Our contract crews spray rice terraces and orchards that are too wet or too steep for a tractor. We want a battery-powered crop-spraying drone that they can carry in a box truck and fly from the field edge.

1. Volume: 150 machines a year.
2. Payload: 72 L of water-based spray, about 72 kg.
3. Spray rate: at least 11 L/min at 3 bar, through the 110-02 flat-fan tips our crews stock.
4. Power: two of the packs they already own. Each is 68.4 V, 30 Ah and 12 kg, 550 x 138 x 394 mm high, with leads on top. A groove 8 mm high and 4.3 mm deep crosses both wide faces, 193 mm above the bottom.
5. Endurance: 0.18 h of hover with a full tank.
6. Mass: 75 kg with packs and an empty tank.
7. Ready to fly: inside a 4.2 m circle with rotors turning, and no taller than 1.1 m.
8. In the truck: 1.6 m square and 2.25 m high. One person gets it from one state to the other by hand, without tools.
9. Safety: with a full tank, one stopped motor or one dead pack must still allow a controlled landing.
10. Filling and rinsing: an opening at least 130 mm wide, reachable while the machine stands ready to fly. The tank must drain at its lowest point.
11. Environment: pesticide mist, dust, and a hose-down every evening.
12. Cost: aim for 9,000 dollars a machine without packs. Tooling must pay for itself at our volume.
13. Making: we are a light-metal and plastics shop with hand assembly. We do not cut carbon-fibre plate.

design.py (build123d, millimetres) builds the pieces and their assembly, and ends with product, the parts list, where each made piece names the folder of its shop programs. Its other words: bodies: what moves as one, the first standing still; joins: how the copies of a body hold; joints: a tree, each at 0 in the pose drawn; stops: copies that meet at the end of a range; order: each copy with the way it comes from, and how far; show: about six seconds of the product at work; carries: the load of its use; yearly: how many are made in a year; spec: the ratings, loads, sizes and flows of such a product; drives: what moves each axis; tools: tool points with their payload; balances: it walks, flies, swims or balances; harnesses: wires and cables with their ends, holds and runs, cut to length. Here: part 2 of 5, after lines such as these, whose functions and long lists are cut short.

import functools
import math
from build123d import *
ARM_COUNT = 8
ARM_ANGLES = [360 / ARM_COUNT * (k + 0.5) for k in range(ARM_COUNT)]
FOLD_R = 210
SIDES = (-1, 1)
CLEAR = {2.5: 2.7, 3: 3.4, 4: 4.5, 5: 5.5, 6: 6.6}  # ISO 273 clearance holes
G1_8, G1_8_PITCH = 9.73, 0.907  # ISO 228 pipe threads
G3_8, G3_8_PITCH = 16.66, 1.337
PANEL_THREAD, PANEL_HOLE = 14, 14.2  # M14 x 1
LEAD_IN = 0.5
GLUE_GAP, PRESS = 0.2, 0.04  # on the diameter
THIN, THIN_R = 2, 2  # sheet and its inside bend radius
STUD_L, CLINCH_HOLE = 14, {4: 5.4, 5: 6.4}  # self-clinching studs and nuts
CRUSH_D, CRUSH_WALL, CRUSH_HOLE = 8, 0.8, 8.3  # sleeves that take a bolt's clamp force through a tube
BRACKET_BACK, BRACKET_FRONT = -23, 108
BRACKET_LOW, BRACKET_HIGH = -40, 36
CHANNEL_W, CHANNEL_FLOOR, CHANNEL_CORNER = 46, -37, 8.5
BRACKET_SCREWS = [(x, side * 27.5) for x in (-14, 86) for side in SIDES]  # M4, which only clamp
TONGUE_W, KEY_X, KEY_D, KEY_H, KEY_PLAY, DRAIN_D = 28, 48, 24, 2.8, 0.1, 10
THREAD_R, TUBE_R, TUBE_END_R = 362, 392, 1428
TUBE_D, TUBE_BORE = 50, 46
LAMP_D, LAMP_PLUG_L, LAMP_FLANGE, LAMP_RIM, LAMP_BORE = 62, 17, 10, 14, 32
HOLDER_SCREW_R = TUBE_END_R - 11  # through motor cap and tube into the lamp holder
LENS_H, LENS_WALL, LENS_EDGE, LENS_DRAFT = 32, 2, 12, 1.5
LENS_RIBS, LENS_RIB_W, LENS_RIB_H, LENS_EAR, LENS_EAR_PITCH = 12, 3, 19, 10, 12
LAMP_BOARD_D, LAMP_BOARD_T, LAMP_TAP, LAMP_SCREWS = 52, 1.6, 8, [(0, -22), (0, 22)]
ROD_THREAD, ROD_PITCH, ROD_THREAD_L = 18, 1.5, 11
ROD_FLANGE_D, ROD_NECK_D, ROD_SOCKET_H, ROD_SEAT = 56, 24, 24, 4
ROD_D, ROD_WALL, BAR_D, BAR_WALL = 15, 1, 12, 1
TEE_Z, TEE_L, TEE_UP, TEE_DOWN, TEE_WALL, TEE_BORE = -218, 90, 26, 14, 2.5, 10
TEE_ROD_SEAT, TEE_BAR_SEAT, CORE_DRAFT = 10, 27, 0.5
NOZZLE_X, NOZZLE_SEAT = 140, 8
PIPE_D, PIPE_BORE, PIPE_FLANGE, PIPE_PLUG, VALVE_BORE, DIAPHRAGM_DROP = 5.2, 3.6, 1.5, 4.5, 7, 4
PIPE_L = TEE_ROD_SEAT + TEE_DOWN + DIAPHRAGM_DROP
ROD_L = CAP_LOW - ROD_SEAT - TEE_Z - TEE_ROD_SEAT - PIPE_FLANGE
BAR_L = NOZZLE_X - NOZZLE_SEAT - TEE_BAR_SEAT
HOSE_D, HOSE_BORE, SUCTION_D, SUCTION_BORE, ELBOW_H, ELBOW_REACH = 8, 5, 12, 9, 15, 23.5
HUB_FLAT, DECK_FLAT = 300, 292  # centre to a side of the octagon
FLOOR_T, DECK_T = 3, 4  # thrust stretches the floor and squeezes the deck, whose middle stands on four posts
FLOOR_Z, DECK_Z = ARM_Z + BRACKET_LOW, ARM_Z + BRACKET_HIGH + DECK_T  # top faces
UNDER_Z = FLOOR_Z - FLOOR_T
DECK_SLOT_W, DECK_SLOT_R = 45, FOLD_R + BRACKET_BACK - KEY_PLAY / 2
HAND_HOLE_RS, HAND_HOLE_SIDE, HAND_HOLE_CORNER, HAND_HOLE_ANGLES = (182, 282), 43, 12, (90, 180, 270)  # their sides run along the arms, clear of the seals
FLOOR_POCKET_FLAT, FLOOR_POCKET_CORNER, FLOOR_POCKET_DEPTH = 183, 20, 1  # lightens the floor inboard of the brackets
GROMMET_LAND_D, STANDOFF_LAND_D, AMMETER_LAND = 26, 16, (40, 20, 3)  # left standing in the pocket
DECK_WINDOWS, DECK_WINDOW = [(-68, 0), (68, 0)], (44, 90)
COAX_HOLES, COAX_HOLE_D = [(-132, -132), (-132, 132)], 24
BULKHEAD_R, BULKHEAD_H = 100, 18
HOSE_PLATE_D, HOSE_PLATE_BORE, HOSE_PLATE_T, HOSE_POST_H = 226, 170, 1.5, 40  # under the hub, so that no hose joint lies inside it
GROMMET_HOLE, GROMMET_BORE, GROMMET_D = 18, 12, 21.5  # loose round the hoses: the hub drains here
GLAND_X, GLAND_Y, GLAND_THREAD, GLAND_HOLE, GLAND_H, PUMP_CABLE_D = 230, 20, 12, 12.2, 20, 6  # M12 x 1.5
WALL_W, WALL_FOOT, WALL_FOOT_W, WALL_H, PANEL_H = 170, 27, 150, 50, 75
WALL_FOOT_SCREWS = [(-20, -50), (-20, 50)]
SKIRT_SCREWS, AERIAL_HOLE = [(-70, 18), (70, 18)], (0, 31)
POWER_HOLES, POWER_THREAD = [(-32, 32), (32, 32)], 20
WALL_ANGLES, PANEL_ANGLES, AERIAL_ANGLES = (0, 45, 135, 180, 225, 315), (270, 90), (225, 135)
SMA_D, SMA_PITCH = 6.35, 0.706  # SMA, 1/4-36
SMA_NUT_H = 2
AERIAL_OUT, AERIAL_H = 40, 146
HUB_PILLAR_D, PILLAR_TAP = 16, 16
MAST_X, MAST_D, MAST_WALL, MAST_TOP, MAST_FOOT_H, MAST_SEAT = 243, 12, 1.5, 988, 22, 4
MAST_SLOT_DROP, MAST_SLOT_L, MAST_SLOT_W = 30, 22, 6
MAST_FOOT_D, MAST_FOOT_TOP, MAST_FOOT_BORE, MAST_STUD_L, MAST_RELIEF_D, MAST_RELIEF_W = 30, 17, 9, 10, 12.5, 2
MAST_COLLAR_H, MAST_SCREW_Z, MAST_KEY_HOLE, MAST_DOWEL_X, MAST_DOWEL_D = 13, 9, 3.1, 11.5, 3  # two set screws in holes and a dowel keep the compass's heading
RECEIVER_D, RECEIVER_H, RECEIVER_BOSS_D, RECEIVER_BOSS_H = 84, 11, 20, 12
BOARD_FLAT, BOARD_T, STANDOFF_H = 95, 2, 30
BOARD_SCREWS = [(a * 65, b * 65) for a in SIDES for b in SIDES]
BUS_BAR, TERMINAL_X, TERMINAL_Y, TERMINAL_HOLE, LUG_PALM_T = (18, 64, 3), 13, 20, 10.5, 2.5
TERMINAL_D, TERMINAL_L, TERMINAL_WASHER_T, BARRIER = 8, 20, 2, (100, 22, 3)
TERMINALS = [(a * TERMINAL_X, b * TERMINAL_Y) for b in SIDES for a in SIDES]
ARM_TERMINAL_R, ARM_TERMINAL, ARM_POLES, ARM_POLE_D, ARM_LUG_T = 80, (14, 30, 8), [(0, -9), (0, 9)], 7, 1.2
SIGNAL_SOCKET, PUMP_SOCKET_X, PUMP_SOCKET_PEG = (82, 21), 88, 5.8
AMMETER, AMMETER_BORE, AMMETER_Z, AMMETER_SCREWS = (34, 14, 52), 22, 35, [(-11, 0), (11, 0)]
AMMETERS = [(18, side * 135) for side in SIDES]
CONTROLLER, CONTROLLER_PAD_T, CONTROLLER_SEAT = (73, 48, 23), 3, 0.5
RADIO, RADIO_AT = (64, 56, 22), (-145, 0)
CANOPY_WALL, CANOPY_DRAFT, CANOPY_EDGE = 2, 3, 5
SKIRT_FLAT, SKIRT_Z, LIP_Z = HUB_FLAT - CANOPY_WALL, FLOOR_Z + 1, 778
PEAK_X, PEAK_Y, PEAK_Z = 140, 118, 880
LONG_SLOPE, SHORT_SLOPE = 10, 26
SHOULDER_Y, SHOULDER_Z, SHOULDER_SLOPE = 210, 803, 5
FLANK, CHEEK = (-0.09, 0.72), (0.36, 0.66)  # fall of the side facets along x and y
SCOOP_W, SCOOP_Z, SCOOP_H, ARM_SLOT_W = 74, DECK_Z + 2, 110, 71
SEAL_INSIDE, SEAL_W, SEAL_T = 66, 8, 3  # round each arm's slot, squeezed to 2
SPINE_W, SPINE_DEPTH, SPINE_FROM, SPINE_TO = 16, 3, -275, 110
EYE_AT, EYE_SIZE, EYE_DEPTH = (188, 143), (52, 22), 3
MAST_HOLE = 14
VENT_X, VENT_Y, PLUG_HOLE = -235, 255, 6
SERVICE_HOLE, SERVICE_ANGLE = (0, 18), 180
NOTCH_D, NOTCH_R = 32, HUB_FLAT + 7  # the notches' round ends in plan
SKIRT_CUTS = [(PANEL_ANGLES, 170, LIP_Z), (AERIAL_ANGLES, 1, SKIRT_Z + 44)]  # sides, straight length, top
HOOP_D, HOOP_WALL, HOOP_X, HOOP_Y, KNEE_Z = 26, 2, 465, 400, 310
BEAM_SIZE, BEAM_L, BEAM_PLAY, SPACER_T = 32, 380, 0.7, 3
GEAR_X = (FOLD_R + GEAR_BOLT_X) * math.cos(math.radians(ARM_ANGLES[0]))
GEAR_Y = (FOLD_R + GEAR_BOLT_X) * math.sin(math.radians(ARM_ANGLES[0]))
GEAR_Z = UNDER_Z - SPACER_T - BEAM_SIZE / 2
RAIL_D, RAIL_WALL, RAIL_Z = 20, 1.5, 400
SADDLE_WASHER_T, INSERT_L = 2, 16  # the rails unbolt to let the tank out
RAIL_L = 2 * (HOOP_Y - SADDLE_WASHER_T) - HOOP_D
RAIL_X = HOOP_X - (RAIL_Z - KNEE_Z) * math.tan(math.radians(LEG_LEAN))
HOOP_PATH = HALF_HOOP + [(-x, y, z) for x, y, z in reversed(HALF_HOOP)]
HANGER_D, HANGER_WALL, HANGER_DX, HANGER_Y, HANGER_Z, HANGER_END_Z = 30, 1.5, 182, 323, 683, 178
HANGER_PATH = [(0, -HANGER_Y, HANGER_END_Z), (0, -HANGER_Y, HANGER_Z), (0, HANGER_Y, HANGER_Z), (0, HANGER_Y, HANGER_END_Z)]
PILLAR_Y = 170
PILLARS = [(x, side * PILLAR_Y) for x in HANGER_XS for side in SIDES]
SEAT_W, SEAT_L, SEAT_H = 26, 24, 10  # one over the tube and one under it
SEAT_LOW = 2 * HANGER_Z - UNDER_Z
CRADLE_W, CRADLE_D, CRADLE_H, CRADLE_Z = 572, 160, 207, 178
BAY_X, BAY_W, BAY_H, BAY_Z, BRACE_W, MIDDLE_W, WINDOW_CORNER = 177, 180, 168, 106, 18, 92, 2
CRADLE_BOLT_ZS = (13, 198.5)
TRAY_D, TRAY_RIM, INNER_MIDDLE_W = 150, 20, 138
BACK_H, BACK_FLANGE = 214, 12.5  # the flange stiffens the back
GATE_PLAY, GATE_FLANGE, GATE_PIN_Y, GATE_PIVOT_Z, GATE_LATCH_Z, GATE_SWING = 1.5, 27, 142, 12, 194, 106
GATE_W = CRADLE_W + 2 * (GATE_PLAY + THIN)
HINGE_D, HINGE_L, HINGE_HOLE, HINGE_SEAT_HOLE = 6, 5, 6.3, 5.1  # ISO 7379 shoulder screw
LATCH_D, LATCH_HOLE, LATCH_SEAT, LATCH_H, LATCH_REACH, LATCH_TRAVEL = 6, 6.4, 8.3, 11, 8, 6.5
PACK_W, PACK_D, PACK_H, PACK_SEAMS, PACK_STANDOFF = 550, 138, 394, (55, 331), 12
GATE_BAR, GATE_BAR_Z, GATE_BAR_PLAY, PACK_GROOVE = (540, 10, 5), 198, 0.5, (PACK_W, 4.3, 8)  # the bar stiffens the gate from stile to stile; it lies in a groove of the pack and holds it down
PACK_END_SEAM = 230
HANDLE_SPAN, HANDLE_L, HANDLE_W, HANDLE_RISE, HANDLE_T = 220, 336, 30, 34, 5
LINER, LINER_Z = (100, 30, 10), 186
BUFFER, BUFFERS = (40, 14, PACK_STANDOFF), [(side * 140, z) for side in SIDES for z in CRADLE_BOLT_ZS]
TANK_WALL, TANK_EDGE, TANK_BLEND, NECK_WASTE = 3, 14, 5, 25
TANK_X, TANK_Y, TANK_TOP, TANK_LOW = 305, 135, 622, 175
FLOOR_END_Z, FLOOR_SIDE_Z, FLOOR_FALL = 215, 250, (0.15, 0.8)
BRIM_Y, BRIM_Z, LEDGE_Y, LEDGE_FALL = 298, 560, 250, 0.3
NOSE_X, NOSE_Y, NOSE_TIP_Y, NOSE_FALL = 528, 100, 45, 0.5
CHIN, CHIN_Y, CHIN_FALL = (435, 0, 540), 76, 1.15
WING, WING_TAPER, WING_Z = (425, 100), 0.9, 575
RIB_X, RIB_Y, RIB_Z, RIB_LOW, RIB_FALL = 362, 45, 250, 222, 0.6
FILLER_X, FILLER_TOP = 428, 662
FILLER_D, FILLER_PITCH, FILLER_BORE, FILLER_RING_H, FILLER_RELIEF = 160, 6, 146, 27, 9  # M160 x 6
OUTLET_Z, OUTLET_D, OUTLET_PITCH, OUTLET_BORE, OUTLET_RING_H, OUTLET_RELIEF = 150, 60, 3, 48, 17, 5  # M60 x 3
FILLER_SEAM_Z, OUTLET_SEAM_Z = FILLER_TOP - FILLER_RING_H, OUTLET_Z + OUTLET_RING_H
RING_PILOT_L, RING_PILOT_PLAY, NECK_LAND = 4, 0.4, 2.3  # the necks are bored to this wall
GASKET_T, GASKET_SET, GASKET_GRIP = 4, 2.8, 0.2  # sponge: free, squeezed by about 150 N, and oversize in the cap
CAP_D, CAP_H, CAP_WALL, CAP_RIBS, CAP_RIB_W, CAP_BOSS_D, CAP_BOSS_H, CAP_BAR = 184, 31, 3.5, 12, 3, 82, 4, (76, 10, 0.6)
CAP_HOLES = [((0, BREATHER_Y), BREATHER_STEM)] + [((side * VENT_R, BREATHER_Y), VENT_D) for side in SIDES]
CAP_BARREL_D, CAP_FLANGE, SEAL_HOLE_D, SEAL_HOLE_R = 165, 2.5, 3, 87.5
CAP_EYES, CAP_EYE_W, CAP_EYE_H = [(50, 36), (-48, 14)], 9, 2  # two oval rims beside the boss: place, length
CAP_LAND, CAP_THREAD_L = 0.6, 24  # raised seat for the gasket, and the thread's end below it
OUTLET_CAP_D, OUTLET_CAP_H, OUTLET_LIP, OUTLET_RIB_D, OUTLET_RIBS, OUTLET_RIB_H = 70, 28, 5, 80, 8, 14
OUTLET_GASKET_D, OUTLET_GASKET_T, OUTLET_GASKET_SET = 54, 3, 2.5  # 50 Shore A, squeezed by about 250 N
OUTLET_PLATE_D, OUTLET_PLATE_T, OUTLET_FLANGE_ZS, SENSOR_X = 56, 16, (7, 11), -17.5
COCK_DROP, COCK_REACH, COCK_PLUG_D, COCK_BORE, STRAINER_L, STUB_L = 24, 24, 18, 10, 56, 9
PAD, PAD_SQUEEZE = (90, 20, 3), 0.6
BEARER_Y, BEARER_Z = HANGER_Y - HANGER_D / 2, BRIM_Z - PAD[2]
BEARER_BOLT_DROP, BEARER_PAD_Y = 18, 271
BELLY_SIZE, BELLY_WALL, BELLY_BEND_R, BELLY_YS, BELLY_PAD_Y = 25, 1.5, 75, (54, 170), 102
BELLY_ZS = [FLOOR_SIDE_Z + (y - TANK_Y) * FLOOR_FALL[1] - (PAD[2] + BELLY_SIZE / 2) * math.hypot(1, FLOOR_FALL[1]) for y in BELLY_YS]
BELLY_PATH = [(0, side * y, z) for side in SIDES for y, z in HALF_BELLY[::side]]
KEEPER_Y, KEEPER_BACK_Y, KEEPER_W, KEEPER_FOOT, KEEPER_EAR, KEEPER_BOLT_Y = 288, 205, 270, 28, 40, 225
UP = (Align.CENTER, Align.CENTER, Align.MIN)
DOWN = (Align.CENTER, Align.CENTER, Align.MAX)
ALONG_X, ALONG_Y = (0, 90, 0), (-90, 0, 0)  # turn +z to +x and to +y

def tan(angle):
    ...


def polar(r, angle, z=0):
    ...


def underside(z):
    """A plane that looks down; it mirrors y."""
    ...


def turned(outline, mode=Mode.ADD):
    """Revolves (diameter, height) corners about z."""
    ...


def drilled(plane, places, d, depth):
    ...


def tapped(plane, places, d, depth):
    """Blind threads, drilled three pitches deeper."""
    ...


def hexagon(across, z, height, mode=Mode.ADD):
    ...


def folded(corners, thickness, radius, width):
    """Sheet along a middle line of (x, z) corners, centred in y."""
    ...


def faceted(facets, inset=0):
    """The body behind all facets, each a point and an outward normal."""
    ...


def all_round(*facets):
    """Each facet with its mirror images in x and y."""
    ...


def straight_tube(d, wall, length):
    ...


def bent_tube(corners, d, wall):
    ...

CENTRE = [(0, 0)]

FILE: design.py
# ======== Lamp
LENS_SEAT_D = LAMP_D - 2 * LENS_WALL - 2 * GLUE_GAP


def make_lamp_holder():
    plug = TUBE_BORE - GLUE_GAP
    with BuildPart() as holder:
        turned([(LAMP_BORE, -LAMP_PLUG_L), (plug - 2, -LAMP_PLUG_L), (plug, 1 - LAMP_PLUG_L), (plug, 0), (LAMP_D - 4, 0), (LAMP_D, 2), (LAMP_D, LAMP_FLANGE), (LENS_SEAT_D, LAMP_FLANGE), (LENS_SEAT_D, LAMP_RIM - LEAD_IN),
                (LENS_SEAT_D - 1, LAMP_RIM), (LAMP_BORE, LAMP_RIM)])
        tapped(Plane.XY.offset(LAMP_RIM), LAMP_SCREWS, 2.5, LAMP_TAP)
        drilled(Plane.YZ.offset(TUBE_D / 2), [(0, HOLDER_SCREW_R - TUBE_END_R)], 3, TUBE_D / 2)
    return holder.part


def lens_body(inset):
    with BuildPart(mode=Mode.PRIVATE) as body:
        Cone(LAMP_D / 2 - inset, LAMP_D / 2 - inset - (LENS_H - inset) * tan(LENS_DRAFT), LENS_H - inset, align=UP)
        fillet(body.edges().sort_by(Axis.Z)[-1], LENS_EDGE - inset)
    return body.part


def make_lamp_lens():
    with BuildPart() as lens:
        add(lens_body(0))
        with BuildSketch():
            with PolarLocations(LAMP_D / 2 + 0.6, LENS_RIBS):
                Rectangle(2 * LENS_WALL, LENS_RIB_W, align=(Align.MAX, Align.CENTER))
        extrude(amount=LENS_RIB_H, taper=LENS_DRAFT)
        with BuildSketch():  # two ears underneath
            with Locations((LAMP_D / 2 - LENS_WALL, 0)):
                with GridLocations(0, LENS_EAR_PITCH, 1, 2):
                    Rectangle(LENS_EAR, LENS_WALL, align=(Align.MIN, Align.CENTER))
        extrude(amount=LENS_EAR, taper=LENS_DRAFT)
        add(lens_body(LENS_WALL), mode=Mode.SUBTRACT)
        for d in (16, 32):  # rings that spread the light
            turned([(d - 3, LENS_H), (d + 3, LENS_H), (d + 1, LENS_H + 0.8), (d - 1, LENS_H + 0.8)])
    return lens.part


def make_lamp_board():
    with BuildPart() as board:
        Cylinder(LAMP_BOARD_D / 2, LAMP_BOARD_T, align=UP)
        with Locations(*LAMP_SCREWS):
            Hole(CLEAR[2.5] / 2)
    return board.part


# ======== Spray rod
ROD_STUB_L = ROD_THREAD_L + 2
ROD_RELIEF_D, ROD_RELIEF_W, ELBOW_TAP, G1_8_CORE = 16, 2.5, 8, 8.8


def make_rod_socket():
    with BuildPart() as socket:
        turned([(0, ROD_STUB_L), (ROD_THREAD - 2, ROD_STUB_L), (ROD_THREAD, ROD_STUB_L - 1), (ROD_THREAD, ROD_RELIEF_W), (ROD_RELIEF_D, ROD_RELIEF_W), (ROD_RELIEF_D, 0), (ROD_FLANGE_D, 0), (ROD_FLANGE_D, -8),
                (ROD_FLANGE_D - 10, -15), (ROD_NECK_D + 4, -17), (ROD_NECK_D - 2, -ROD_SOCKET_H), (0, -ROD_SOCKET_H)])
        Hole(G1_8_CORE / 2)
        drilled(Plane.XY.offset(ROD_STUB_L), CENTRE, G1_8, ELBOW_TAP)
        with Locations(underside(-ROD_SOCKET_H)):
            CounterSinkHole((ROD_D + GLUE_GAP) / 2, (ROD_D + GLUE_GAP) / 2 + LEAD_IN, ROD_SOCKET_H - ROD_SEAT, 90)
    return socket.part


def make_drop_rod():
    return straight_tube(ROD_D, ROD_WALL, ROD_L)


def make_crossbar():
    return straight_tube(BAR_D, BAR_WALL, BAR_L)


def tee_core(d, seat, mouth):
    """A tube's socket and the passage behind it, with draft."""
    with BuildPart(mode=Mode.PRIVATE) as core:
        widen = 2 * tan(CORE_DRAFT)
        turned([(0, 0), (TEE_BORE, 0), (TEE_BORE + widen * seat, seat), (d + 0.1, seat), (d + 0.1 + widen * (mouth - seat), mouth), (0, mouth)])
    return core.part


def make_spray_tee():
    with BuildPart() as tee:
        Cylinder(BAR_D / 2 + TEE_WALL, TEE_L, rotation=ALONG_X)
        turned([(0, -TEE_DOWN), (16, -TEE_DOWN), (18, -TEE_DOWN + 4), (18, TEE_ROD_SEAT - 4), (ROD_D + 2 * TEE_WALL, TEE_ROD_SEAT), (ROD_D + 2 * TEE_WALL, TEE_UP), (0, TEE_UP)])
        for side in SIDES:
            add(tee_core(BAR_D, TEE_BAR_SEAT, TEE_L / 2), rotation=(0, side * 90, 0), mode=Mode.SUBTRACT)
        turned([(0, TEE_ROD_SEAT), (ROD_D + 0.1, TEE_ROD_SEAT), (ROD_D + 0.4, TEE_UP), (0, TEE_UP)], Mode.SUBTRACT)
        Hole(G1_8_CORE / 2)
        drilled(underside(-TEE_DOWN), CENTRE, G1_8, ELBOW_TAP)
    return tee.part


def make_seat_pipe():
    """Leads the rod's liquid past the crossbars to the drip valve's diaphragm, which shuts its end; when that lifts, the liquid rises round it."""
    plug, flange = G1_8_CORE - 0.1, ROD_D - 0.2
    with BuildPart() as pipe:
        turned([(PIPE_BORE, -PIPE_L), (PIPE_D, -PIPE_L), (PIPE_D, -PIPE_PLUG), (plug, -PIPE_PLUG), (plug, 0), (flange, 0), (flange, PIPE_FLANGE), (PIPE_BORE, PIPE_FLANGE)])
    return pipe.part


def make_drip_valve():
    """The end cap of a diaphragm check valve. The floor of its port is the diaphragm, which its spring carries up to 1 mm further, onto the seat."""
    with BuildPart() as valve:
        turned([(0, -DIAPHRAGM_DROP), (VALVE_BORE, -DIAPHRAGM_DROP), (VALVE_BORE, 6), (G1_8, 6), (G1_8, 0), (26, 0), (39, -7), (39, -20), (28, -28), (0, -28)])
        with PolarLocations(21, 8):
            Cylinder(3, 30, align=DOWN, mode=Mode.SUBTRACT)
    return valve.part


NOZZLE_DROP = 18


def make_nozzle_body():
    with BuildPart() as body:
        with Locations((10, 0, 0)):
            Cylinder(8.5, 40, rotation=ALONG_X, align=DOWN)
        chamfer(body.edges().filter_by(GeomType.CIRCLE), 1.5)
        Cylinder(8, NOZZLE_DROP + 10, align=DOWN)
        drilled(Plane.YZ.offset(-NOZZLE_SEAT), CENTRE, BAR_D + GLUE_GAP, 30)
        drilled(Plane.YZ.offset(4), CENTRE, 8, 20)
        drilled(Plane.XY, CENTRE, 6, 40)
    return body.part


def make_nozzle_cap():
    """Winged screw cap with its flat-fan tip."""
    with BuildPart() as cap:
        turned([(16, 0), (28, 0), (32, -3), (32, -19), (14, -21), (12, -24), (1.2, -24), (1.2, -21), (6, -18), (6, -10), (16, -10)])
        with BuildSketch(Plane.XZ):
            Polygon((13, -2), (13, -20), (27, -20), (27, -10), (22, -5), align=None)
            mirror(about=Plane.YZ)
        extrude(amount=4, both=True)
    return cap.part


def elbow_body(height):
    Cylinder(7, height + 6, align=UP)
    hexagon(14.5, 0, 5)
    with Locations((-3, 0, height)):
        Cylinder(7.5, ELBOW_REACH + 3, rotation=ALONG_X, align=UP)
    drilled(Plane.YZ.offset(ELBOW_REACH), [(0, height)], HOSE_BORE, ELBOW_REACH + 3)
    drilled(Plane.XY.offset(height), CENTRE, HOSE_BORE - 0.2, 60)


def make_hose_elbow():
    with BuildPart() as elbow:
        Cylinder(G1_8 / 2, 6, align=DOWN)
        elbow_body(ELBOW_H)
    return elbow.part


BULKHEAD_DROP = 14


def make_bulkhead_elbow():
    with BuildPart() as elbow:
        Cylinder(PANEL_THREAD / 2, BULKHEAD_DROP, align=DOWN)
        hexagon(18, 0, 4)
        elbow_body(BULKHEAD_H)
    return elbow.part


# ======== Hub
def round_hub(places, angles=ARM_ANGLES, r=0):
    """Places given from a point r out along x, repeated at each angle."""
    return [tuple(Vector(r + x, y).rotate(Axis.Z, angle))[:2] for angle in angles for x, y in places]


BRACKET_HOLES = round_hub(BRACKET_SCREWS, r=FOLD_R)
WALL_HOLES = round_hub(WALL_FOOT_SCREWS, WALL_ANGLES + PANEL_ANGLES, SKIRT_FLAT)
GEAR_BOLTS = [(a * GEAR_X, b * GEAR_Y) for a in SIDES for b in SIDES]
GLANDS = [(side * GLAND_X, side * GLAND_Y) for side in SIDES]
AMMETER_HOLES = [(x + u, y + v) for x, y in AMMETERS for u, v in AMMETER_SCREWS]
HOSE_HOLES = round_hub(CENTRE, r=BULKHEAD_R)
FLOOR_HOLES = [(BRACKET_HOLES + WALL_HOLES + BOARD_SCREWS + AMMETER_HOLES, CLEAR[4]), (GEAR_BOLTS + PILLARS, CLEAR[6]), (HOSE_HOLES, GROMMET_HOLE), (GLANDS, GLAND_HOLE), (round_hub(CENTRE, r=FOLD_R + KEY_X), KEY_D)]
DECK_HOLES = [(BRACKET_HOLES + BOARD_SCREWS, CLEAR[4]), (PILLARS, CLEAR[6]), ([(MAST_X + MAST_DOWEL_X, 0)], MAST_KEY_HOLE), ([(MAST_X, 0)], PANEL_HOLE),
              (COAX_HOLES, COAX_HOLE_D)]


def floor_pocket():
    """Grommets, standoffs and current sensors sit on lands of the plate's full thickness."""
    with BuildSketch(mode=Mode.PRIVATE) as pocket:
        RegularPolygon(FLOOR_POCKET_FLAT, ARM_COUNT, major_radius=False)
        fillet(pocket.vertices(), FLOOR_POCKET_CORNER)
        for places, d in ((HOSE_HOLES, GROMMET_LAND_D), (BOARD_SCREWS, STANDOFF_LAND_D)):
            with Locations(*places):
                Circle(d / 2, mode=Mode.SUBTRACT)
        with Locations(*AMMETERS):
            RectangleRounded(*AMMETER_LAND, mode=Mode.SUBTRACT)
    return pocket.sketch


def make_lower_plate():
    with BuildPart() as plate:
        with BuildSketch() as outline:
            RegularPolygon(HUB_FLAT, ARM_COUNT, major_radius=False, rotation=ARM_ANGLES[0])
            fillet(outline.vertices(), 40)
        extrude(amount=-FLOOR_T)
        extrude(floor_pocket(), -FLOOR_POCKET_DEPTH, mode=Mode.SUBTRACT)
        for places, d in FLOOR_HOLES:
            drilled(Plane.XY, places, d, FLOOR_T)
    return plate.part


def controller_seat():
    """The recess that sets the flight controller square to the frame."""
    with BuildSketch(mode=Mode.PRIVATE) as seat:
        RectangleRounded(CONTROLLER[0] + 0.4, CONTROLLER[1] + 0.4, 4)
    return seat.sketch


def hand_hole():
    """A window in the deck between two arms, toward +x."""
    half = [(r, r * tan(ARM_ANGLES[0]) - HAND_HOLE_SIDE / math.cos(math.radians(ARM_ANGLES[0]))) for r in HAND_HOLE_RS]
    with BuildSketch(mode=Mode.PRIVATE) as window:
        Polygon(*[(x, -y) for x, y in half], *reversed(half), align=None)
        fillet(window.vertices(), HAND_HOLE_CORNER)
    return window.sketch


def make_upper_plate():
    window = hand_hole()
    with BuildPart() as plate:
        with BuildSketch():
            RegularPolygon(DECK_FLAT, ARM_COUNT, major_radius=False, rotation=ARM_ANGLES[0])
            with PolarLocations(DECK_SLOT_R, ARM_COUNT, ARM_ANGLES[0]):
                RectangleRounded(DECK_FLAT, DECK_SLOT_W, CHANNEL_CORNER, align=(Align.MIN, Align.CENTER), mode=Mode.SUBTRACT)
            with Locations(*DECK_WINDOWS):
                RectangleRounded(*DECK_WINDOW, 15, mode=Mode.SUBTRACT)
            with Locations(*[Rot(0, 0, angle) for angle in HAND_HOLE_ANGLES]):
                add(window, mode=Mode.SUBTRACT)
        extrude(amount=-DECK_T)
        extrude(controller_seat(), -CONTROLLER_SEAT, mode=Mode.SUBTRACT)
        for places, d in DECK_HOLES:
            drilled(Plane.XY, places, d, DECK_T)
    return plate.part


def make_canopy_seal():
    """From the fold. It shuts the gap between a scoop's edge and the deck."""
    with BuildPart() as seal:
        with BuildSketch():
            with Locations((BRACKET_FRONT, 0)):
                SlotCenterToCenter(2 * BRACKET_FRONT, SEAL_INSIDE + 2 * SEAL_W)
                SlotCenterToCenter(2 * BRACKET_FRONT, SEAL_INSIDE, mode=Mode.SUBTRACT)
            with Locations((-FOLD_R, 0)):
                RegularPolygon(DECK_FLAT - 2, ARM_COUNT, major_radius=False, mode=Mode.INTERSECT)
        extrude(amount=SEAL_T)
    return seal.part


def make_hose_plate():
    with BuildPart() as plate:
        Cylinder(HOSE_PLATE_D / 2, HOSE_PLATE_T, align=UP)
        Hole(HOSE_PLATE_BORE / 2)
        for places, d in ((HOSE_HOLES, PANEL_HOLE), (BOARD_SCREWS, CLEAR[4])):
            drilled(Plane.XY.offset(HOSE_PLATE_T), places, d, HOSE_PLATE_T)
    return plate.part


def make_hub_pillar():
    height = BRACKET_HIGH - BRACKET_LOW
    with BuildPart() as pillar:
        Cylinder(HUB_PILLAR_D / 2, height, align=UP)
        chamfer(pillar.edges().filter_by(GeomType.CIRCLE), LEAD_IN)
        tapped(Plane.XY.offset(height), CENTRE, 6, PILLAR_TAP)
        tapped(underside(0), CENTRE, 6, PILLAR_TAP)
    return pillar.part


WALL_FACE = Plane((0, 0, SKIRT_Z - FLOOR_Z), x_dir=(0, 1, 0), z_dir=(1, 0, tan(CANOPY_DRAFT)))  # the skirt lies on it


def wall_line(height):
    return [(-WALL_FOOT, THIN / 2)] + [(-THIN / 2 - (z - WALL_FACE.origin.Z) * tan(CANOPY_DRAFT), z) for z in (THIN / 2, height)]


def hub_wall(height):
    folded(wall_line(height), THIN, THIN_R, WALL_W)
    with BuildSketch(mode=Mode.PRIVATE) as corners:  # the foot narrows between the brackets
        Polygon((-WALL_FOOT, WALL_FOOT_W / 2), (-9, WALL_W / 2), (-WALL_FOOT, WALL_W / 2), align=None)
        mirror(about=Plane.XZ)
    extrude(corners.sketch, THIN, both=True, mode=Mode.SUBTRACT)
    drilled(Plane.XY.offset(THIN), WALL_FOOT_SCREWS, CLINCH_HOLE[4], THIN)


def make_side_wall():
    with BuildPart() as wall:
        hub_wall(WALL_H)
        drilled(WALL_FACE.offset(1), SKIRT_SCREWS, CLINCH_HOLE[4], 2 * THIN)
        drilled(WALL_FACE.offset(1), [AERIAL_HOLE], 6.6, 2 * THIN)
        drilled(WALL_FACE.offset(1), [SERVICE_HOLE], PLUG_HOLE + 3, 2 * THIN)
    return wall.part


def make_power_panel():
    with BuildPart() as panel:
        hub_wall(PANEL_H)
        drilled(WALL_FACE.offset(1), POWER_HOLES, POWER_THREAD + 0.4, 2 * THIN)
    return panel.part


def recess(plane, length, width, depth):
    """A shallow pocket with 45 degree sides under a facet."""
    with BuildPart(mode=Mode.PRIVATE) as pocket:
        with BuildSketch(plane.offset(-depth)):
            Rectangle(length, width)
        with BuildSketch(plane.offset(depth)):
            Rectangle(length + 4 * depth, width + 4 * depth)
        loft(ruled=True)
    return pocket.part


@functools.cache
def canopy_core():
    """The room under the canopy, less the radius of its edges."""
    peak = Vector(PEAK_X, 0, PEAK_Z)
    roof = Plane(peak, x_dir=(1, 0, tan(LONG_SLOPE)), z_dir=(-tan(LONG_SLOPE), 0, 1))
    common = [(polar(SKIRT_FLAT, a, SKIRT_Z), polar(1, a, tan(CANOPY_DRAFT))) for a in WALL_ANGLES + PANEL_ANGLES]
    common += [(peak, roof.z_dir), (peak, (tan(SHORT_SLOPE), 0, 1)), ((0, 0, SKIRT_Z - 15), (0, 0, -1))]
    shoulders = [((0, side * SHOULDER_Y, SHOULDER_Z), (0, side * tan(SHOULDER_SLOPE), 1)) for side in SIDES]
    hump = [((PEAK_X, side * PEAK_Y, PEAK_Z), (x, side * y, 1)) for side in SIDES for x, y in (FLANK, CHEEK)]
    foot = SCOOP_W / 2 + CANOPY_EDGE
    top = foot + SCOOP_H * tan(CANOPY_DRAFT)
    with BuildPart(mode=Mode.PRIVATE) as scoop:
        with BuildSketch(Plane.YZ):
            Polygon((-foot, 0), (foot, 0), (top, SCOOP_H), (-top, SCOOP_H), align=None)
        extrude(amount=FOLD_R)
        Cone(foot, top, SCOOP_H, align=UP)
    with BuildPart(mode=Mode.PRIVATE) as room:
        add(faceted(common + shoulders, CANOPY_EDGE))
        add(faceted(common + hump, CANOPY_EDGE))
        with Locations((0, 0, SCOOP_Z - CANOPY_EDGE)):
            with PolarLocations(FOLD_R, ARM_COUNT, ARM_ANGLES[0]):
                add(scoop.part, mode=Mode.SUBTRACT)
        spine = roof.shift_origin(peak + roof.x_dir * ((SPINE_FROM + SPINE_TO) / 2 - PEAK_X))
        add(recess(spine.offset(-CANOPY_EDGE), SPINE_TO - SPINE_FROM, SPINE_W, SPINE_DEPTH), mode=Mode.SUBTRACT)
        for side in SIDES:
            x, y = EYE_AT
            normal = Vector(CHEEK[0], side * CHEEK[1], 1)
            eye = Plane((x, side * y, PEAK_Z - CHEEK[0] * (x - PEAK_X) - CHEEK[1] * (y - PEAK_Y)), x_dir=normal.cross(Vector(tan(SHORT_SLOPE), 0, 1)), z_dir=normal)
            add(recess(eye.offset(-CANOPY_EDGE), *EYE_SIZE, EYE_DEPTH), mode=Mode.SUBTRACT)
    return room.part


def canopy_skin(wall):
    return offset(canopy_core(), CANOPY_EDGE + wall, mode=Mode.PRIVATE)


def skirt_face(angle):
    return Plane(Rot(0, 0, angle) * Pos(SKIRT_FLAT, 0, FLOOR_Z) * WALL_FACE.location)


# Two vents on the shoulders, one on the roof, and the service plug: each from the canopy's outside
CANOPY_PORTS = [plane.offset(CANOPY_WALL) for plane in (
    *[Plane((0, side * VENT_Y, SHOULDER_Z - (VENT_Y - SHOULDER_Y) * tan(SHOULDER_SLOPE)), z_dir=(0, side * tan(SHOULDER_SLOPE), 1)) for side in SIDES],
    Plane((VENT_X, 0, PEAK_Z - (PEAK_X - VENT_X) * tan(LONG_SLOPE)), z_dir=(-tan(LONG_SLOPE), 0, 1)).offset(-SPINE_DEPTH),
    Plane(skirt_face(SERVICE_ANGLE).location * Pos(*SERVICE_HOLE)))]


def arm_slots():
    with BuildSketch(mode=Mode.PRIVATE) as slots:
        with PolarLocations(FOLD_R + BRACKET_FRONT / 2, ARM_COUNT, ARM_ANGLES[0]):
            SlotCenterToCenter(BRACKET_FRONT, ARM_SLOT_W)
    return slots.sketch


def make_canopy():
    inside, outside = canopy_skin(0), canopy_skin(CANOPY_WALL)
    with BuildPart() as canopy:
        add(outside)
        split(bisect_by=Plane.XY.offset(SKIRT_Z))
        add(inside, mode=Mode.SUBTRACT)
        extrude(arm_slots(), PEAK_Z, mode=Mode.SUBTRACT)
        for angles, width, top in SKIRT_CUTS:
            with BuildSketch():
                with Locations(*[Rot(0, 0, a) * Pos(NOTCH_R, 0) for a in angles]):
                    SlotCenterToCenter(width, NOTCH_D, rotation=90)
            extrude(amount=top, mode=Mode.SUBTRACT)
        for angle in WALL_ANGLES:
            drilled(skirt_face(angle).offset(2 * CANOPY_WALL), SKIRT_SCREWS, CLEAR[4], 3 * CANOPY_WALL)
        drilled(Plane.XY.offset(PEAK_Z), [(MAST_X, 0)], MAST_HOLE, PEAK_Z - DECK_Z)
        for plane in CANOPY_PORTS:
            drilled(plane.offset(1), CENTRE, PLUG_HOLE, 2 * CANOPY_WALL)
    return canopy.part


def make_distribution_board():
    with BuildPart() as board:
        with BuildSketch() as outline:
            RegularPolygon(BOARD_FLAT, ARM_COUNT, major_radius=False)
            chamfer(outline.vertices(), 8)
        extrude(amount=BOARD_T)
        with Locations(*BOARD_SCREWS):
            Hole(4.3 / 2)
        with Locations(*TERMINALS):
            Hole(TERMINAL_HOLE / 2)
        with Locations(*round_hub(ARM_POLES, r=ARM_TERMINAL_R)):
            Hole(ARM_POLE_D / 2)
        with GridLocations(2 * (PUMP_SOCKET_X + PUMP_SOCKET_PEG), 0, 2, 1):
            Hole(1.5)
    return board.part


def make_bus_bar():
    """Its two studs are clinched in, so that no laminate lies under a lug's nut."""
    with BuildPart() as bar:
        with BuildSketch():
            RectangleRounded(*BUS_BAR[:2], 3)
            with GridLocations(0, 2 * TERMINAL_Y, 1, 2):
                Circle(TERMINAL_D / 2, mode=Mode.SUBTRACT)
        extrude(amount=BUS_BAR[2])
    return bar.part


def make_pole_barrier():
    return make_pad(BARRIER)


def make_arm_terminal():
    """Two tapped brass posts, soldered through the board, in a body with a wall between the lugs."""
    with BuildPart() as terminal:
        Box(*ARM_TERMINAL, align=UP)
        Box(ARM_TERMINAL[0], 2, 2 * ARM_TERMINAL[2], align=UP)
        with Locations(*ARM_POLES):
            Cylinder((ARM_POLE_D - GLUE_GAP) / 2, BOARD_T + 1, align=DOWN)
        drilled(Plane.XY.offset(ARM_TERMINAL[2]), ARM_POLES, 5, 9)
    return terminal.part


def make_current_sensor():
    """Its split core closes round a pack's plus feeder."""
    with BuildPart() as sensor:
        Box(*AMMETER, align=UP)
        fillet(sensor.edges().filter_by(Axis.Y).group_by(Axis.Z)[-1], 12)
        drilled(Plane.XZ.offset(AMMETER[1] / 2), [(0, AMMETER_Z)], AMMETER_BORE, AMMETER[1])
        drilled(underside(0), AMMETER_SCREWS, 4, 11)
    return sensor.part


def make_post(height):
    """A standoff with a stud at its foot."""
    with BuildPart() as post:
        hexagon(8, 0, height)
        Cylinder(2, 10, align=DOWN)
        drilled(Plane.XY.offset(height), CENTRE, 4, 12)
    return post.part


def make_standoff():
    with BuildPart() as standoff:
        hexagon(8, 0, STANDOFF_H)
        drilled(underside(0), CENTRE, 4, 12)
        drilled(Plane.XY.offset(STANDOFF_H), CENTRE, 4, 12)
    return standoff.part


def make_case(size):
    """Flight controller, power module or bus hub."""
    with BuildPart() as case:
        with BuildSketch():
            RectangleRounded(*size[:2], 4)
        extrude(amount=size[2])
        chamfer(case.edges().group_by(Axis.Z)[-1], 1.5)
    return case.part


def make_radio():
    case = make_case(RADIO)
    with BuildPart() as radio:
        add(case)
        with BuildSketch(Plane.XY.offset(RADIO[2])):  # fan guard
            Circle(17)
            Circle(7, mode=Mode.SUBTRACT)
            with PolarLocations(12, 6):
                Rectangle(14, 2, mode=Mode.SUBTRACT)
        extrude(amount=-6, mode=Mode.SUBTRACT)
    return radio.part


def make_pad(size):
    with BuildPart() as pad:
        with BuildSketch():
            RectangleRounded(*size[:2], 4)
        extrude(amount=size[2])
    return pad.part


def make_controller_pad():
    return make_pad((*CONTROLLER[:2], CONTROLLER_PAD_T))


def make_tank_pad():
    return make_pad(PAD)


def make_pack_buffer():
    return make_pad(BUFFER)


def make_pack_liner():
    return make_pad(LINER)


MAST_L = MAST_TOP - DECK_Z - MAST_SEAT
MAST_KEY_ZS = (MAST_SCREW_Z - MAST_SEAT, MAST_L - RECEIVER_BOSS_H / 2)

def make_mast_foot():
    with BuildPart() as foot:
        turned([(0, -MAST_STUD_L), (PANEL_THREAD - 1.6, -MAST_STUD_L), (PANEL_THREAD, 0.8 - MAST_STUD_L), (PANEL_THREAD, -MAST_RELIEF_W), (MAST_RELIEF_D, -MAST_RELIEF_W), (MAST_RELIEF_D, 0),
                (MAST_FOOT_D, 0), (MAST_FOOT_D, MAST_COLLAR_H), (MAST_FOOT_TOP, MAST_FOOT_H), (0, MAST_FOOT_H)])
        Hole(MAST_FOOT_BORE / 2)
        drilled(Plane.XY.offset(MAST_FOOT_H), CENTRE, MAST_D + GLUE_GAP, MAST_FOOT_H - MAST_SEAT)
        drilled(Plane.YZ.offset(MAST_FOOT_D / 2), [(0, MAST_SCREW_Z)], 3, MAST_FOOT_D / 2)
        drilled(underside(0), [(MAST_DOWEL_X, 0)], MAST_DOWEL_D, DECK_T)
    return foot.part


def make_mast():
    with BuildPart() as mast:
        add(straight_tube(MAST_D, MAST_WALL, MAST_L))
        with BuildSketch(Plane.YZ):  # the receiver's lead goes in here
            with Locations((0, MAST_L - MAST_SLOT_DROP)):
                SlotOverall(MAST_SLOT_L, MAST_SLOT_W, rotation=90)
        extrude(amount=-MAST_D, mode=Mode.SUBTRACT)
        drilled(Plane.YZ.offset(MAST_D), [(0, z) for z in MAST_KEY_ZS], MAST_KEY_HOLE, MAST_D)
    return mast.part


def make_satellite_receiver():
    """A set screw enters a hole in the mast, so that it comes off before the canopy does and goes back on the same heading."""
    with BuildPart() as receiver:
        turned([(0, 0), (RECEIVER_D - 4, 0), (RECEIVER_D, 2), (RECEIVER_D, RECEIVER_H - 3), (RECEIVER_D - 8, RECEIVER_H), (0, RECEIVER_H)])
        Cylinder(RECEIVER_BOSS_D / 2, RECEIVER_BOSS_H, align=DOWN)
        drilled(Plane.XY, CENTRE, MAST_D + 0.1, RECEIVER_BOSS_H)
        drilled(Plane.YZ.offset(RECEIVER_BOSS_D), [(0, -RECEIVER_BOSS_H / 2)], 3, RECEIVER_BOSS_D)
    return receiver.part


def make_aerial_socket():
    with BuildPart() as socket:
        hexagon(9, -THIN, -3)
        with Locations((0, 0, -THIN - 11)):
            Cylinder(SMA_D / 2, THIN + SMA_NUT_H + 18, align=UP)
    return socket.part


def make_aerial():
    """z points out of the wall, y up."""
    with BuildPart() as aerial:
        with Locations((0, -6, AERIAL_OUT)):
            Cone(6.5, 4, AERIAL_H + 6, rotation=ALONG_Y, align=UP)
        fillet(aerial.edges().filter_by(GeomType.CIRCLE), 2.5)
        Cylinder(4.5, AERIAL_OUT, align=UP)
        Cylinder(6, 12, align=UP)
        drilled(underside(0), CENTRE, SMA_D, 8)
    return aerial.part


SOCKET_BACK, PLUG_AXIS, PLUG_TAIL = 22, 28, 42
POWER_BARREL = [(18, 3), (18, 9), (19, 9), (18, 12), (18, 20), (0, 20)]  # with the latch bead


def make_power_socket():
    with BuildPart() as socket:
        turned([(0, -SOCKET_BACK), (15, -SOCKET_BACK), (15, -12), (POWER_THREAD, -12), (POWER_THREAD, 0), (30, 0), (30, 3), *POWER_BARREL])
    return socket.part


def make_power_plug():
    with BuildPart() as plug:
        turned([(27, 3), (27, PLUG_AXIS + 10), (21, PLUG_AXIS + 14), (0, PLUG_AXIS + 14), *reversed(POWER_BARREL)])
        with Locations((10, 0, PLUG_AXIS)):
            Cone(11, 9.5, PLUG_TAIL - 10, rotation=ALONG_X, align=UP)
    return plug.part


# ======== Landing gear, hangers and cradles
def make_landing_hoop():
    with BuildPart() as hoop:
        add(bent_tube(HOOP_PATH, HOOP_D, HOOP_WALL))
        drilled(Plane.XY.offset(GEAR_Z + HOOP_D), [(x, y) for x, y in GEAR_BOLTS if y < 0], CRUSH_HOLE, 2 * HOOP_D)
        drilled(Plane.XZ.offset(HOOP_Y + HOOP_D), [(side * RAIL_X, RAIL_Z) for side in SIDES], CRUSH_HOLE, 2 * HOOP_D)
    return hoop.part


def make_gear_rail():
    return straight_tube(RAIL_D, RAIL_WALL, RAIL_L)


def beam_section():
    with BuildSketch(mode=Mode.PRIVATE) as section:
        RectangleRounded(BEAM_SIZE, BEAM_SIZE, 11)
        Circle((HOOP_D + BEAM_PLAY) / 2, mode=Mode.SUBTRACT)
    return section.sketch


def make_gear_beam():
    """Both hoops plug into it."""
    with BuildPart() as beam:
        extrude(Plane.YZ * beam_section(), BEAM_L / 2, both=True)
        with Locations(*[(side * GEAR_Y, 0) for side in SIDES]):
            Hole(CRUSH_HOLE / 2)
    return beam.part


HANGER_BOLT_ZS = [CRADLE_Z + z for z in CRADLE_BOLT_ZS] + [BEARER_Z - BEARER_BOLT_DROP]
BELLY_BOLTS = [(side * HANGER_Y, BELLY_ZS[1]) for side in SIDES]


def make_hanger():
    with BuildPart() as hanger:
        add(bent_tube(HANGER_PATH, HANGER_D, HANGER_WALL))
        drilled(Plane.XY.offset(HANGER_Z + HANGER_D), [(0, side * y) for side in SIDES for y in (PILLAR_Y, KEEPER_BOLT_Y)], CRUSH_HOLE, 2 * HANGER_D)
        drilled(Plane.XZ.offset(2 * HANGER_Y), [(0, z) for z in HANGER_BOLT_ZS], CRUSH_HOLE, 4 * HANGER_Y)
        drilled(Plane.YZ.offset(HANGER_D), BELLY_BOLTS, CRUSH_HOLE, 2 * HANGER_D)
    return hanger.part


def make_belly_bar():
    with BuildPart() as bar:
        with BuildLine() as path:
            FilletPolyline(*BELLY_PATH, radius=BELLY_BEND_R)
        with BuildSketch(Plane(BELLY_PATH[0], x_dir=(1, 0, 0), z_dir=(0, 1, 0))):
            RectangleRounded(BELLY_SIZE, BELLY_SIZE, 2 * BELLY_WALL)
            RectangleRounded(BELLY_SIZE - 2 * BELLY_WALL, BELLY_SIZE - 2 * BELLY_WALL, BELLY_WALL, mode=Mode.SUBTRACT)
        sweep(path=path.wire())
        drilled(Plane.YZ.offset(BELLY_SIZE), BELLY_BOLTS, CRUSH_HOLE, 2 * BELLY_SIZE)
    return bar.part


def make_belly_sleeve():
    return straight_tube(CRUSH_D, CRUSH_WALL, HANGER_D + BELLY_SIZE)


def seat_section():
    with BuildSketch(mode=Mode.PRIVATE) as section:
        RectangleRounded(SEAT_W, SEAT_H, 0.6, align=(Align.CENTER, Align.MAX))
        with Locations((0, HANGER_Z - UNDER_Z)):
            Circle(HANGER_D / 2, mode=Mode.SUBTRACT)
    return section.sketch


def make_hanger_seat():
    with BuildPart() as seat:
        extrude(Plane.YZ * seat_section(), SEAT_L / 2, both=True)
        Hole(CRUSH_HOLE / 2)
    return seat.part


def make_hanger_sleeve():
    return straight_tube(CRUSH_D, CRUSH_WALL, HANGER_D)


def make_seat_sleeve():
    return straight_tube(CRUSH_D, CRUSH_WALL, UNDER_Z - SEAT_LOW)


def make_beam_sleeve():
    return straight_tube(CRUSH_D, CRUSH_WALL, BEAM_SIZE)


def make_leg_sleeve():
    return straight_tube(CRUSH_D, CRUSH_WALL, SADDLE_WASHER_T + HOOP_D)


def braced_window(width, height):
    """Four triangles round an X."""
    with BuildSketch(mode=Mode.PRIVATE) as window:
        Rectangle(width, height)
        for side in SIDES:
            Rectangle(2 * width, BRACE_W, rotation=side * math.degrees(math.atan2(height, width)), mode=Mode.SUBTRACT)
        fillet(window.vertices(), WINDOW_CORNER)
    return window.sketch


CRADLE_BOLTS = [(side * HANGER_DX, z) for side in SIDES for z in CRADLE_BOLT_ZS]


def cradle_windows(height, middle=INNER_MIDDLE_W):
    """Two braced bays and the opening between them."""
    bay = braced_window(BAY_W, height)
    with BuildSketch(mode=Mode.PRIVATE) as windows:
        RectangleRounded(middle, height, WINDOW_CORNER)
        with GridLocations(2 * BAY_X, 0, 2, 1):
            add(bay)
    return windows.sketch


BACK_LINE = [(0, THIN / 2), (BACK_H - THIN / 2, THIN / 2), (BACK_H - THIN / 2, BACK_FLANGE)]


def make_cradle_back():
    """x points up and z toward the pack."""
    windows = Pos(BAY_Z, 0) * Rot(0, 0, 90) * cradle_windows(BAY_H)
    with BuildPart() as wall:
        folded(BACK_LINE, THIN, THIN_R, CRADLE_W)
        fillet(wall.edges().filter_by(Axis.Z).group_by(Axis.X)[0], THIN + THIN_R)
        extrude(windows, THIN, mode=Mode.SUBTRACT)
        drilled(Plane.XY.offset(THIN), [(z, x) for x, z in CRADLE_BOLTS], CLEAR[5], THIN)
    return wall.part


def channel_line(width, height):
    """The middle line of a channel of thin sheet, from its outer sizes."""
    return [(-(width - THIN) / 2, height), (-(width - THIN) / 2, THIN / 2), ((width - THIN) / 2, THIN / 2), ((width - THIN) / 2, height)]


TRAY_LINE, GATE_LINE = channel_line(CRADLE_W, CRADLE_H - 2), channel_line(GATE_W, GATE_FLANGE)


def make_cradle_tray():
    opening = TRAY_D - 2 * TRAY_RIM
    windows = cradle_windows(opening)
    with BuildPart() as tray:
        folded(TRAY_LINE, THIN, THIN_R, TRAY_D)
        extrude(windows, THIN, mode=Mode.SUBTRACT)
        with BuildSketch(Plane.YZ):
            with Locations((0, 95)):
                RectangleRounded(opening, 140, 10)
        extrude(amount=CRADLE_W, both=True, mode=Mode.SUBTRACT)
        for z, d in ((GATE_PIVOT_Z, HINGE_SEAT_HOLE), (GATE_LATCH_Z, LATCH_HOLE)):
            drilled(Plane.YZ.offset(CRADLE_W / 2), [(THIN + TRAY_D / 2 - GATE_PIN_Y, z)], d, CRADLE_W)
    return tray.part


def make_cradle_gate():
    """It drops forward to let the pack slide out; its outer face is z = 0."""
    windows = Pos(0, BAY_Z - CRADLE_H / 2) * cradle_windows(BAY_H, MIDDLE_W)
    with BuildPart() as gate:
        folded(GATE_LINE, THIN, THIN_R, CRADLE_H)
        extrude(windows, THIN, mode=Mode.SUBTRACT)
        for z, d in ((GATE_PIVOT_Z, HINGE_HOLE), (GATE_LATCH_Z, LATCH_SEAT)):
            drilled(Plane.YZ.offset(GATE_W / 2), [(z - CRADLE_H / 2, CRADLE_D - GATE_PIN_Y)], d, GATE_W)
    return gate.part


def make_gate_bar():
    with BuildPart() as bar:
        Box(*GATE_BAR)
    return bar.part


def make_gate_latch():
    """The barrel of a spring plunger, flared over behind the gate's flange."""
    with BuildPart() as barrel:
        turned([(LATCH_D + 0.1, -THIN - 0.6), (9, -THIN - 0.6), (9.6, -THIN), (LATCH_SEAT - 0.3, -THIN), (LATCH_SEAT - 0.3, 0), (11, 0), (11, LATCH_H), (LATCH_D + 0.1, LATCH_H)])
    return barrel.part


def make_latch_pin():
    """Pulled and given a quarter turn, it stays out."""
    with BuildPart() as pin:
        turned([(0, -LATCH_REACH), (LATCH_D - 1.6, -LATCH_REACH), (LATCH_D, 0.8 - LATCH_REACH), (LATCH_D, LATCH_H), (18, LATCH_H), (18, LATCH_H + 3), (15, LATCH_H + 4.5), (0, LATCH_H + 4.5)])
    return pin.part


def make_battery_pack():
    """Both faces are alike, so that it stands in either cradle with its leads toward +x."""
    with BuildPart() as pack:
        Box(PACK_W, PACK_D, PACK_H, align=UP)
        fillet(pack.edges(), 9)
        with BuildSketch(*[Plane.XY.offset(z) for z in PACK_SEAMS]):
            Rectangle(PACK_W + 2, PACK_D + 2)
            RectangleRounded(PACK_W - 3, PACK_D - 3, 8, mode=Mode.SUBTRACT)
        extrude(amount=2, mode=Mode.SUBTRACT)
        with BuildSketch(*[Plane.YZ.offset(side * PACK_END_SEAM) for side in SIDES]):
            with Locations((0, PACK_H / 2)):
                Rectangle(PACK_D + 2, PACK_H + 2)
                RectangleRounded(PACK_D - 2, PACK_H - 2, 8, mode=Mode.SUBTRACT)
        extrude(amount=0.75, both=True, mode=Mode.SUBTRACT)
        with Locations(*[(0, side * (PACK_D - PACK_GROOVE[1]) / 2, GATE_BAR_Z - GATE_BAR[2] / 2 - GATE_BAR_PLAY - THIN) for side in SIDES]):
            Box(*PACK_GROOVE, align=UP, mode=Mode.SUBTRACT)
    return pack.part


def make_pack_handle():
    with BuildPart() as handle:
        with BuildSketch(Plane.XZ):
            with BuildLine():
                for lift in (0, HANDLE_T):
                    ThreePointArc((-HANDLE_SPAN / 2, lift), (0, HANDLE_RISE + lift), (HANDLE_SPAN / 2, lift))
                for side in SIDES:
                    Polyline((side * HANDLE_SPAN / 2, 0), (side * HANDLE_L / 2, 0), (side * HANDLE_L / 2, 2 * HANDLE_T), (side * (HANDLE_SPAN / 2 + 10), 2 * HANDLE_T), (side * HANDLE_SPAN / 2, HANDLE_T))
            make_face()
        extrude(amount=HANDLE_W / 2, both=True)
    return handle.part


# ======== Tank and pumps
FILLERS = [(side * FILLER_X, 0) for side in SIDES]


@functools.cache
def tank_envelope():
    """The moulding with the domes on its necks, grown by the radius of its inside corners."""
    roof, end, brim_side = ((0, 0, TANK_TOP), (0, 0, 1)), ((TANK_X, 0, 0), (1, 0, 0)), ((0, BRIM_Y, 0), (0, 1, 0))
    belly = all_round(roof, end, ((0, TANK_Y, 0), (0, 1, 0)), ((TANK_X, 0, FLOOR_END_Z), (FLOOR_FALL[0], 0, -1)), ((0, TANK_Y, FLOOR_SIDE_Z), (0, FLOOR_FALL[1], -1)), ((0, 0, TANK_LOW), (0, 0, -1)))
    brim = all_round(roof, end, brim_side, ((0, 0, BRIM_Z), (0, 0, -1)))
    ledge = all_round(roof, end, brim_side, ((0, LEDGE_Y, BRIM_Z), (0, LEDGE_FALL, -1)))
    noses = all_round(roof, ((NOSE_X, 0, 0), (1, 0, 0)), ((0, NOSE_Y, 0), (0, 1, 0)), ((NOSE_X, NOSE_TIP_Y, 0), (1, 1, 0)), (CHIN, (NOSE_FALL, 0, -1)))
    chins = all_round(((0, 0, WING_Z + TANK_EDGE), (0, 0, 1)), ((0, CHIN_Y, 0), (0, 1, 0)), (CHIN, (CHIN_FALL, 0, -1)), ((0, 0, KNEE_Z), (0, 0, -1)))
    wings = all_round(roof, ((*WING, 0), (1, WING_TAPER, 0)), ((0, LEDGE_Y, 0), (0, 1, 0)), ((FILLER_X, 0, 0), (1, 0, 0)), ((0, 0, WING_Z), (0, 0, -1)))
    rib = [((0, 0, 0), (-1, 0, 0)), ((RIB_X, 0, 0), (1, 0, 0)), ((RIB_X, 0, RIB_Z), (RIB_FALL, 0, -1))] + all_round(((0, 0, BRIM_Z), (0, 0, 1)), ((0, RIB_Y, 0), (0, 1, 0)), ((0, 0, RIB_LOW), (0, 0, -1)))
    with BuildPart(mode=Mode.PRIVATE) as body:
        for facets in (belly, brim, ledge, noses, chins, wings, rib):
            add(faceted(facets, TANK_EDGE))
        with Locations(*[(x, y, FILLER_SEAM_Z + NECK_WASTE - TANK_EDGE) for x, y in FILLERS]):
            Cylinder(FILLER_D / 2 - TANK_EDGE, FILLER_SEAM_Z + NECK_WASTE - TANK_TOP + 1, align=DOWN)
        with Locations((0, 0, OUTLET_SEAM_Z - NECK_WASTE + TANK_EDGE)):
            Cylinder(OUTLET_D / 2 - TANK_EDGE, TANK_LOW + NECK_WASTE - OUTLET_SEAM_Z + 1, align=UP)
        offset(amount=TANK_EDGE + TANK_BLEND)
    return body.part


def tank_skin(wall):
    return offset(tank_envelope(), -TANK_BLEND - wall, mode=Mode.PRIVATE)


def make_tank():
    outside, inside = tank_skin(0), tank_skin(TANK_WALL)
    with BuildPart() as tank:
        add(outside)
        with Locations((0, 0, OUTLET_SEAM_Z)):
            Box(3 * NOSE_X, 3 * BRIM_Y, FILLER_SEAM_Z - OUTLET_SEAM_Z, align=UP, mode=Mode.INTERSECT)
        add(inside, mode=Mode.SUBTRACT)
        drilled(Plane.XY.offset(FILLER_SEAM_Z), FILLERS, FILLER_D - 2 * NECK_LAND, RING_PILOT_L + 1)
        drilled(underside(OUTLET_SEAM_Z), CENTRE, OUTLET_D - 2 * NECK_LAND, RING_PILOT_L + 1)
    return tank.part


def neck_ring(d, pitch, bore, height):
    """A neck's thread and sealing face, spin-welded to the tank at z = 0."""
    pilot = d - 2 * NECK_LAND - RING_PILOT_PLAY
    turned([(bore, -RING_PILOT_L), (pilot, -RING_PILOT_L), (pilot, 0), (d, 0), (d, height - pitch / 2), (d - pitch, height), (bore, height)])


def make_filler_ring():
    with BuildPart() as ring:
        neck_ring(FILLER_D, FILLER_PITCH, FILLER_BORE, FILLER_RING_H)
    return ring.part


def make_outlet_ring():
    with BuildPart() as ring:
        neck_ring(OUTLET_D, OUTLET_PITCH, OUTLET_BORE, OUTLET_RING_H)
    return ring.part


CAP_SKIRT = CAP_H - CAP_WALL
CAP_MOUTH = [(0, -CAP_SKIRT), (FILLER_D + 0.8, -CAP_SKIRT), (FILLER_D + 0.5, -CAP_THREAD_L)]
CAP_ROOF = [(FILLER_BORE, 0), (FILLER_BORE - 2, CAP_LAND), (CAP_BOSS_D - 2 * CAP_WALL, CAP_LAND), (CAP_BOSS_D - 2 * CAP_WALL - 2, CAP_BOSS_H), (0, CAP_BOSS_H)]


def make_filler_cap():
    """From the face that bears on the gasket."""
    with BuildPart() as cap:
        turned([(0, -CAP_SKIRT), (CAP_D, -CAP_SKIRT), (CAP_D - 0.2, CAP_FLANGE - CAP_SKIRT), (CAP_BARREL_D + 0.5, CAP_FLANGE - CAP_SKIRT), (CAP_BARREL_D, CAP_WALL - 1.5), (CAP_BARREL_D - 3, CAP_WALL),
                (CAP_BOSS_D, CAP_WALL), (CAP_BOSS_D - 2, CAP_WALL + CAP_BOSS_H), (0, CAP_WALL + CAP_BOSS_H)])
        for k in range(CAP_RIBS):
            for z, reach, width in ((2 - CAP_SKIRT, CAP_D / 2 - 0.5, CAP_RIB_W + 1), (1, CAP_D / 2 - 2, CAP_RIB_W)):
                with BuildSketch(Plane.XY.offset(z).rotated((0, 0, k * 360 / CAP_RIBS))):
                    with Locations((reach, 0)):
                        Rectangle(reach - FILLER_D / 2 - 1, width, align=(Align.MAX, Align.CENTER))
            loft(ruled=True)
        turned([*CAP_MOUTH, (FILLER_D, -CAP_THREAD_L), (FILLER_D, 0), *CAP_ROOF], Mode.SUBTRACT)
        with PolarLocations(SEAL_HOLE_R, CAP_RIBS, 4):  # for a sealing wire, beside each rib
            Hole(SEAL_HOLE_D / 2)
        with Locations((0, 0, CAP_WALL + CAP_BOSS_H)):
            Box(*CAP_BAR, align=UP)
        with BuildSketch(Plane.XY.offset(CAP_WALL)):
            for x, length in CAP_EYES:
                with Locations((x, 0)):
                    SlotOverall(length, CAP_EYE_W, rotation=90)
                    SlotOverall(length - 4, CAP_EYE_W - 4, rotation=90, mode=Mode.SUBTRACT)
        extrude(amount=CAP_EYE_H)
        for place, d in CAP_HOLES:
            drilled(Plane.XY.offset(CAP_WALL + CAP_BOSS_H), [place], d, CAP_WALL)
    return cap.part


def make_filler_gasket():
    return straight_tube(FILLER_D + GASKET_GRIP, (FILLER_D + GASKET_GRIP - FILLER_BORE) / 2, GASKET_T)


def make_outlet_gasket():
    return make_washer(OUTLET_BORE, OUTLET_GASKET_D, OUTLET_GASKET_T)


def make_outlet_cap():
    """A ribbed union nut: it draws the outlet plate onto its gasket without turning it."""
    with BuildPart() as cap:
        Cylinder(OUTLET_CAP_D / 2, OUTLET_CAP_H, align=UP)
        with BuildSketch() as ribs:
            with PolarLocations(OUTLET_CAP_D / 2, OUTLET_RIBS):
                Rectangle(OUTLET_RIB_D - OUTLET_CAP_D + 2, 8)
            Circle(OUTLET_RIB_D / 2, mode=Mode.INTERSECT)
            Circle(OUTLET_CAP_D / 2 + LEAD_IN)
            fillet([v for v in ribs.vertices() if math.hypot(v.X, v.Y) < OUTLET_CAP_D / 2 + 1], 4.3)
        extrude(amount=OUTLET_RIB_H)
        drilled(Plane.XY.offset(OUTLET_CAP_H), CENTRE, OUTLET_D, OUTLET_CAP_H - OUTLET_LIP)
        drilled(Plane.XY.offset(OUTLET_LIP + OUTLET_RELIEF), CENTRE, OUTLET_D + 1, OUTLET_RELIEF)
        Hole(OUTLET_BORE / 2)
    return cap.part


def make_outlet_plate():
    pilot, (low, high) = OUTLET_BORE - RING_PILOT_PLAY, OUTLET_FLANGE_ZS
    with BuildPart() as plate:
        turned([(0, 0), (pilot - 1, 0), (pilot, LEAD_IN), (pilot, low), (OUTLET_PLATE_D, low), (OUTLET_PLATE_D, high), (pilot, high), (pilot, OUTLET_PLATE_T - LEAD_IN), (pilot - 1, OUTLET_PLATE_T), (0, OUTLET_PLATE_T)])
        Hole(G3_8 / 2)
        with Locations((SENSOR_X, 0)):
            Hole(8 / 2)
    return plate.part


def make_outlet_valve():
    """From the middle of its plug: the tank above, the pumps toward -y, the drain's barb toward +y."""
    with BuildPart() as valve:
        Cylinder(12, 2 * COCK_REACH, rotation=ALONG_Y)
        Cylinder(11.8, 26)
        hexagon(20, 0, COCK_DROP)
        Cylinder(G3_8 / 2, COCK_DROP + STUB_L + 3, align=UP)
        Cylinder(6.5, COCK_REACH + 20, rotation=ALONG_Y, align=UP)
        Cylinder(COCK_BORE / 2, 4 * COCK_REACH, rotation=ALONG_Y, mode=Mode.SUBTRACT)
        Hole(COCK_BORE / 2)
        drilled(Plane.XY.offset(8), CENTRE, COCK_PLUG_D, 21)
        drilled(Plane.XZ.offset(COCK_REACH), CENTRE, G3_8, STUB_L + 1)
    return valve.part
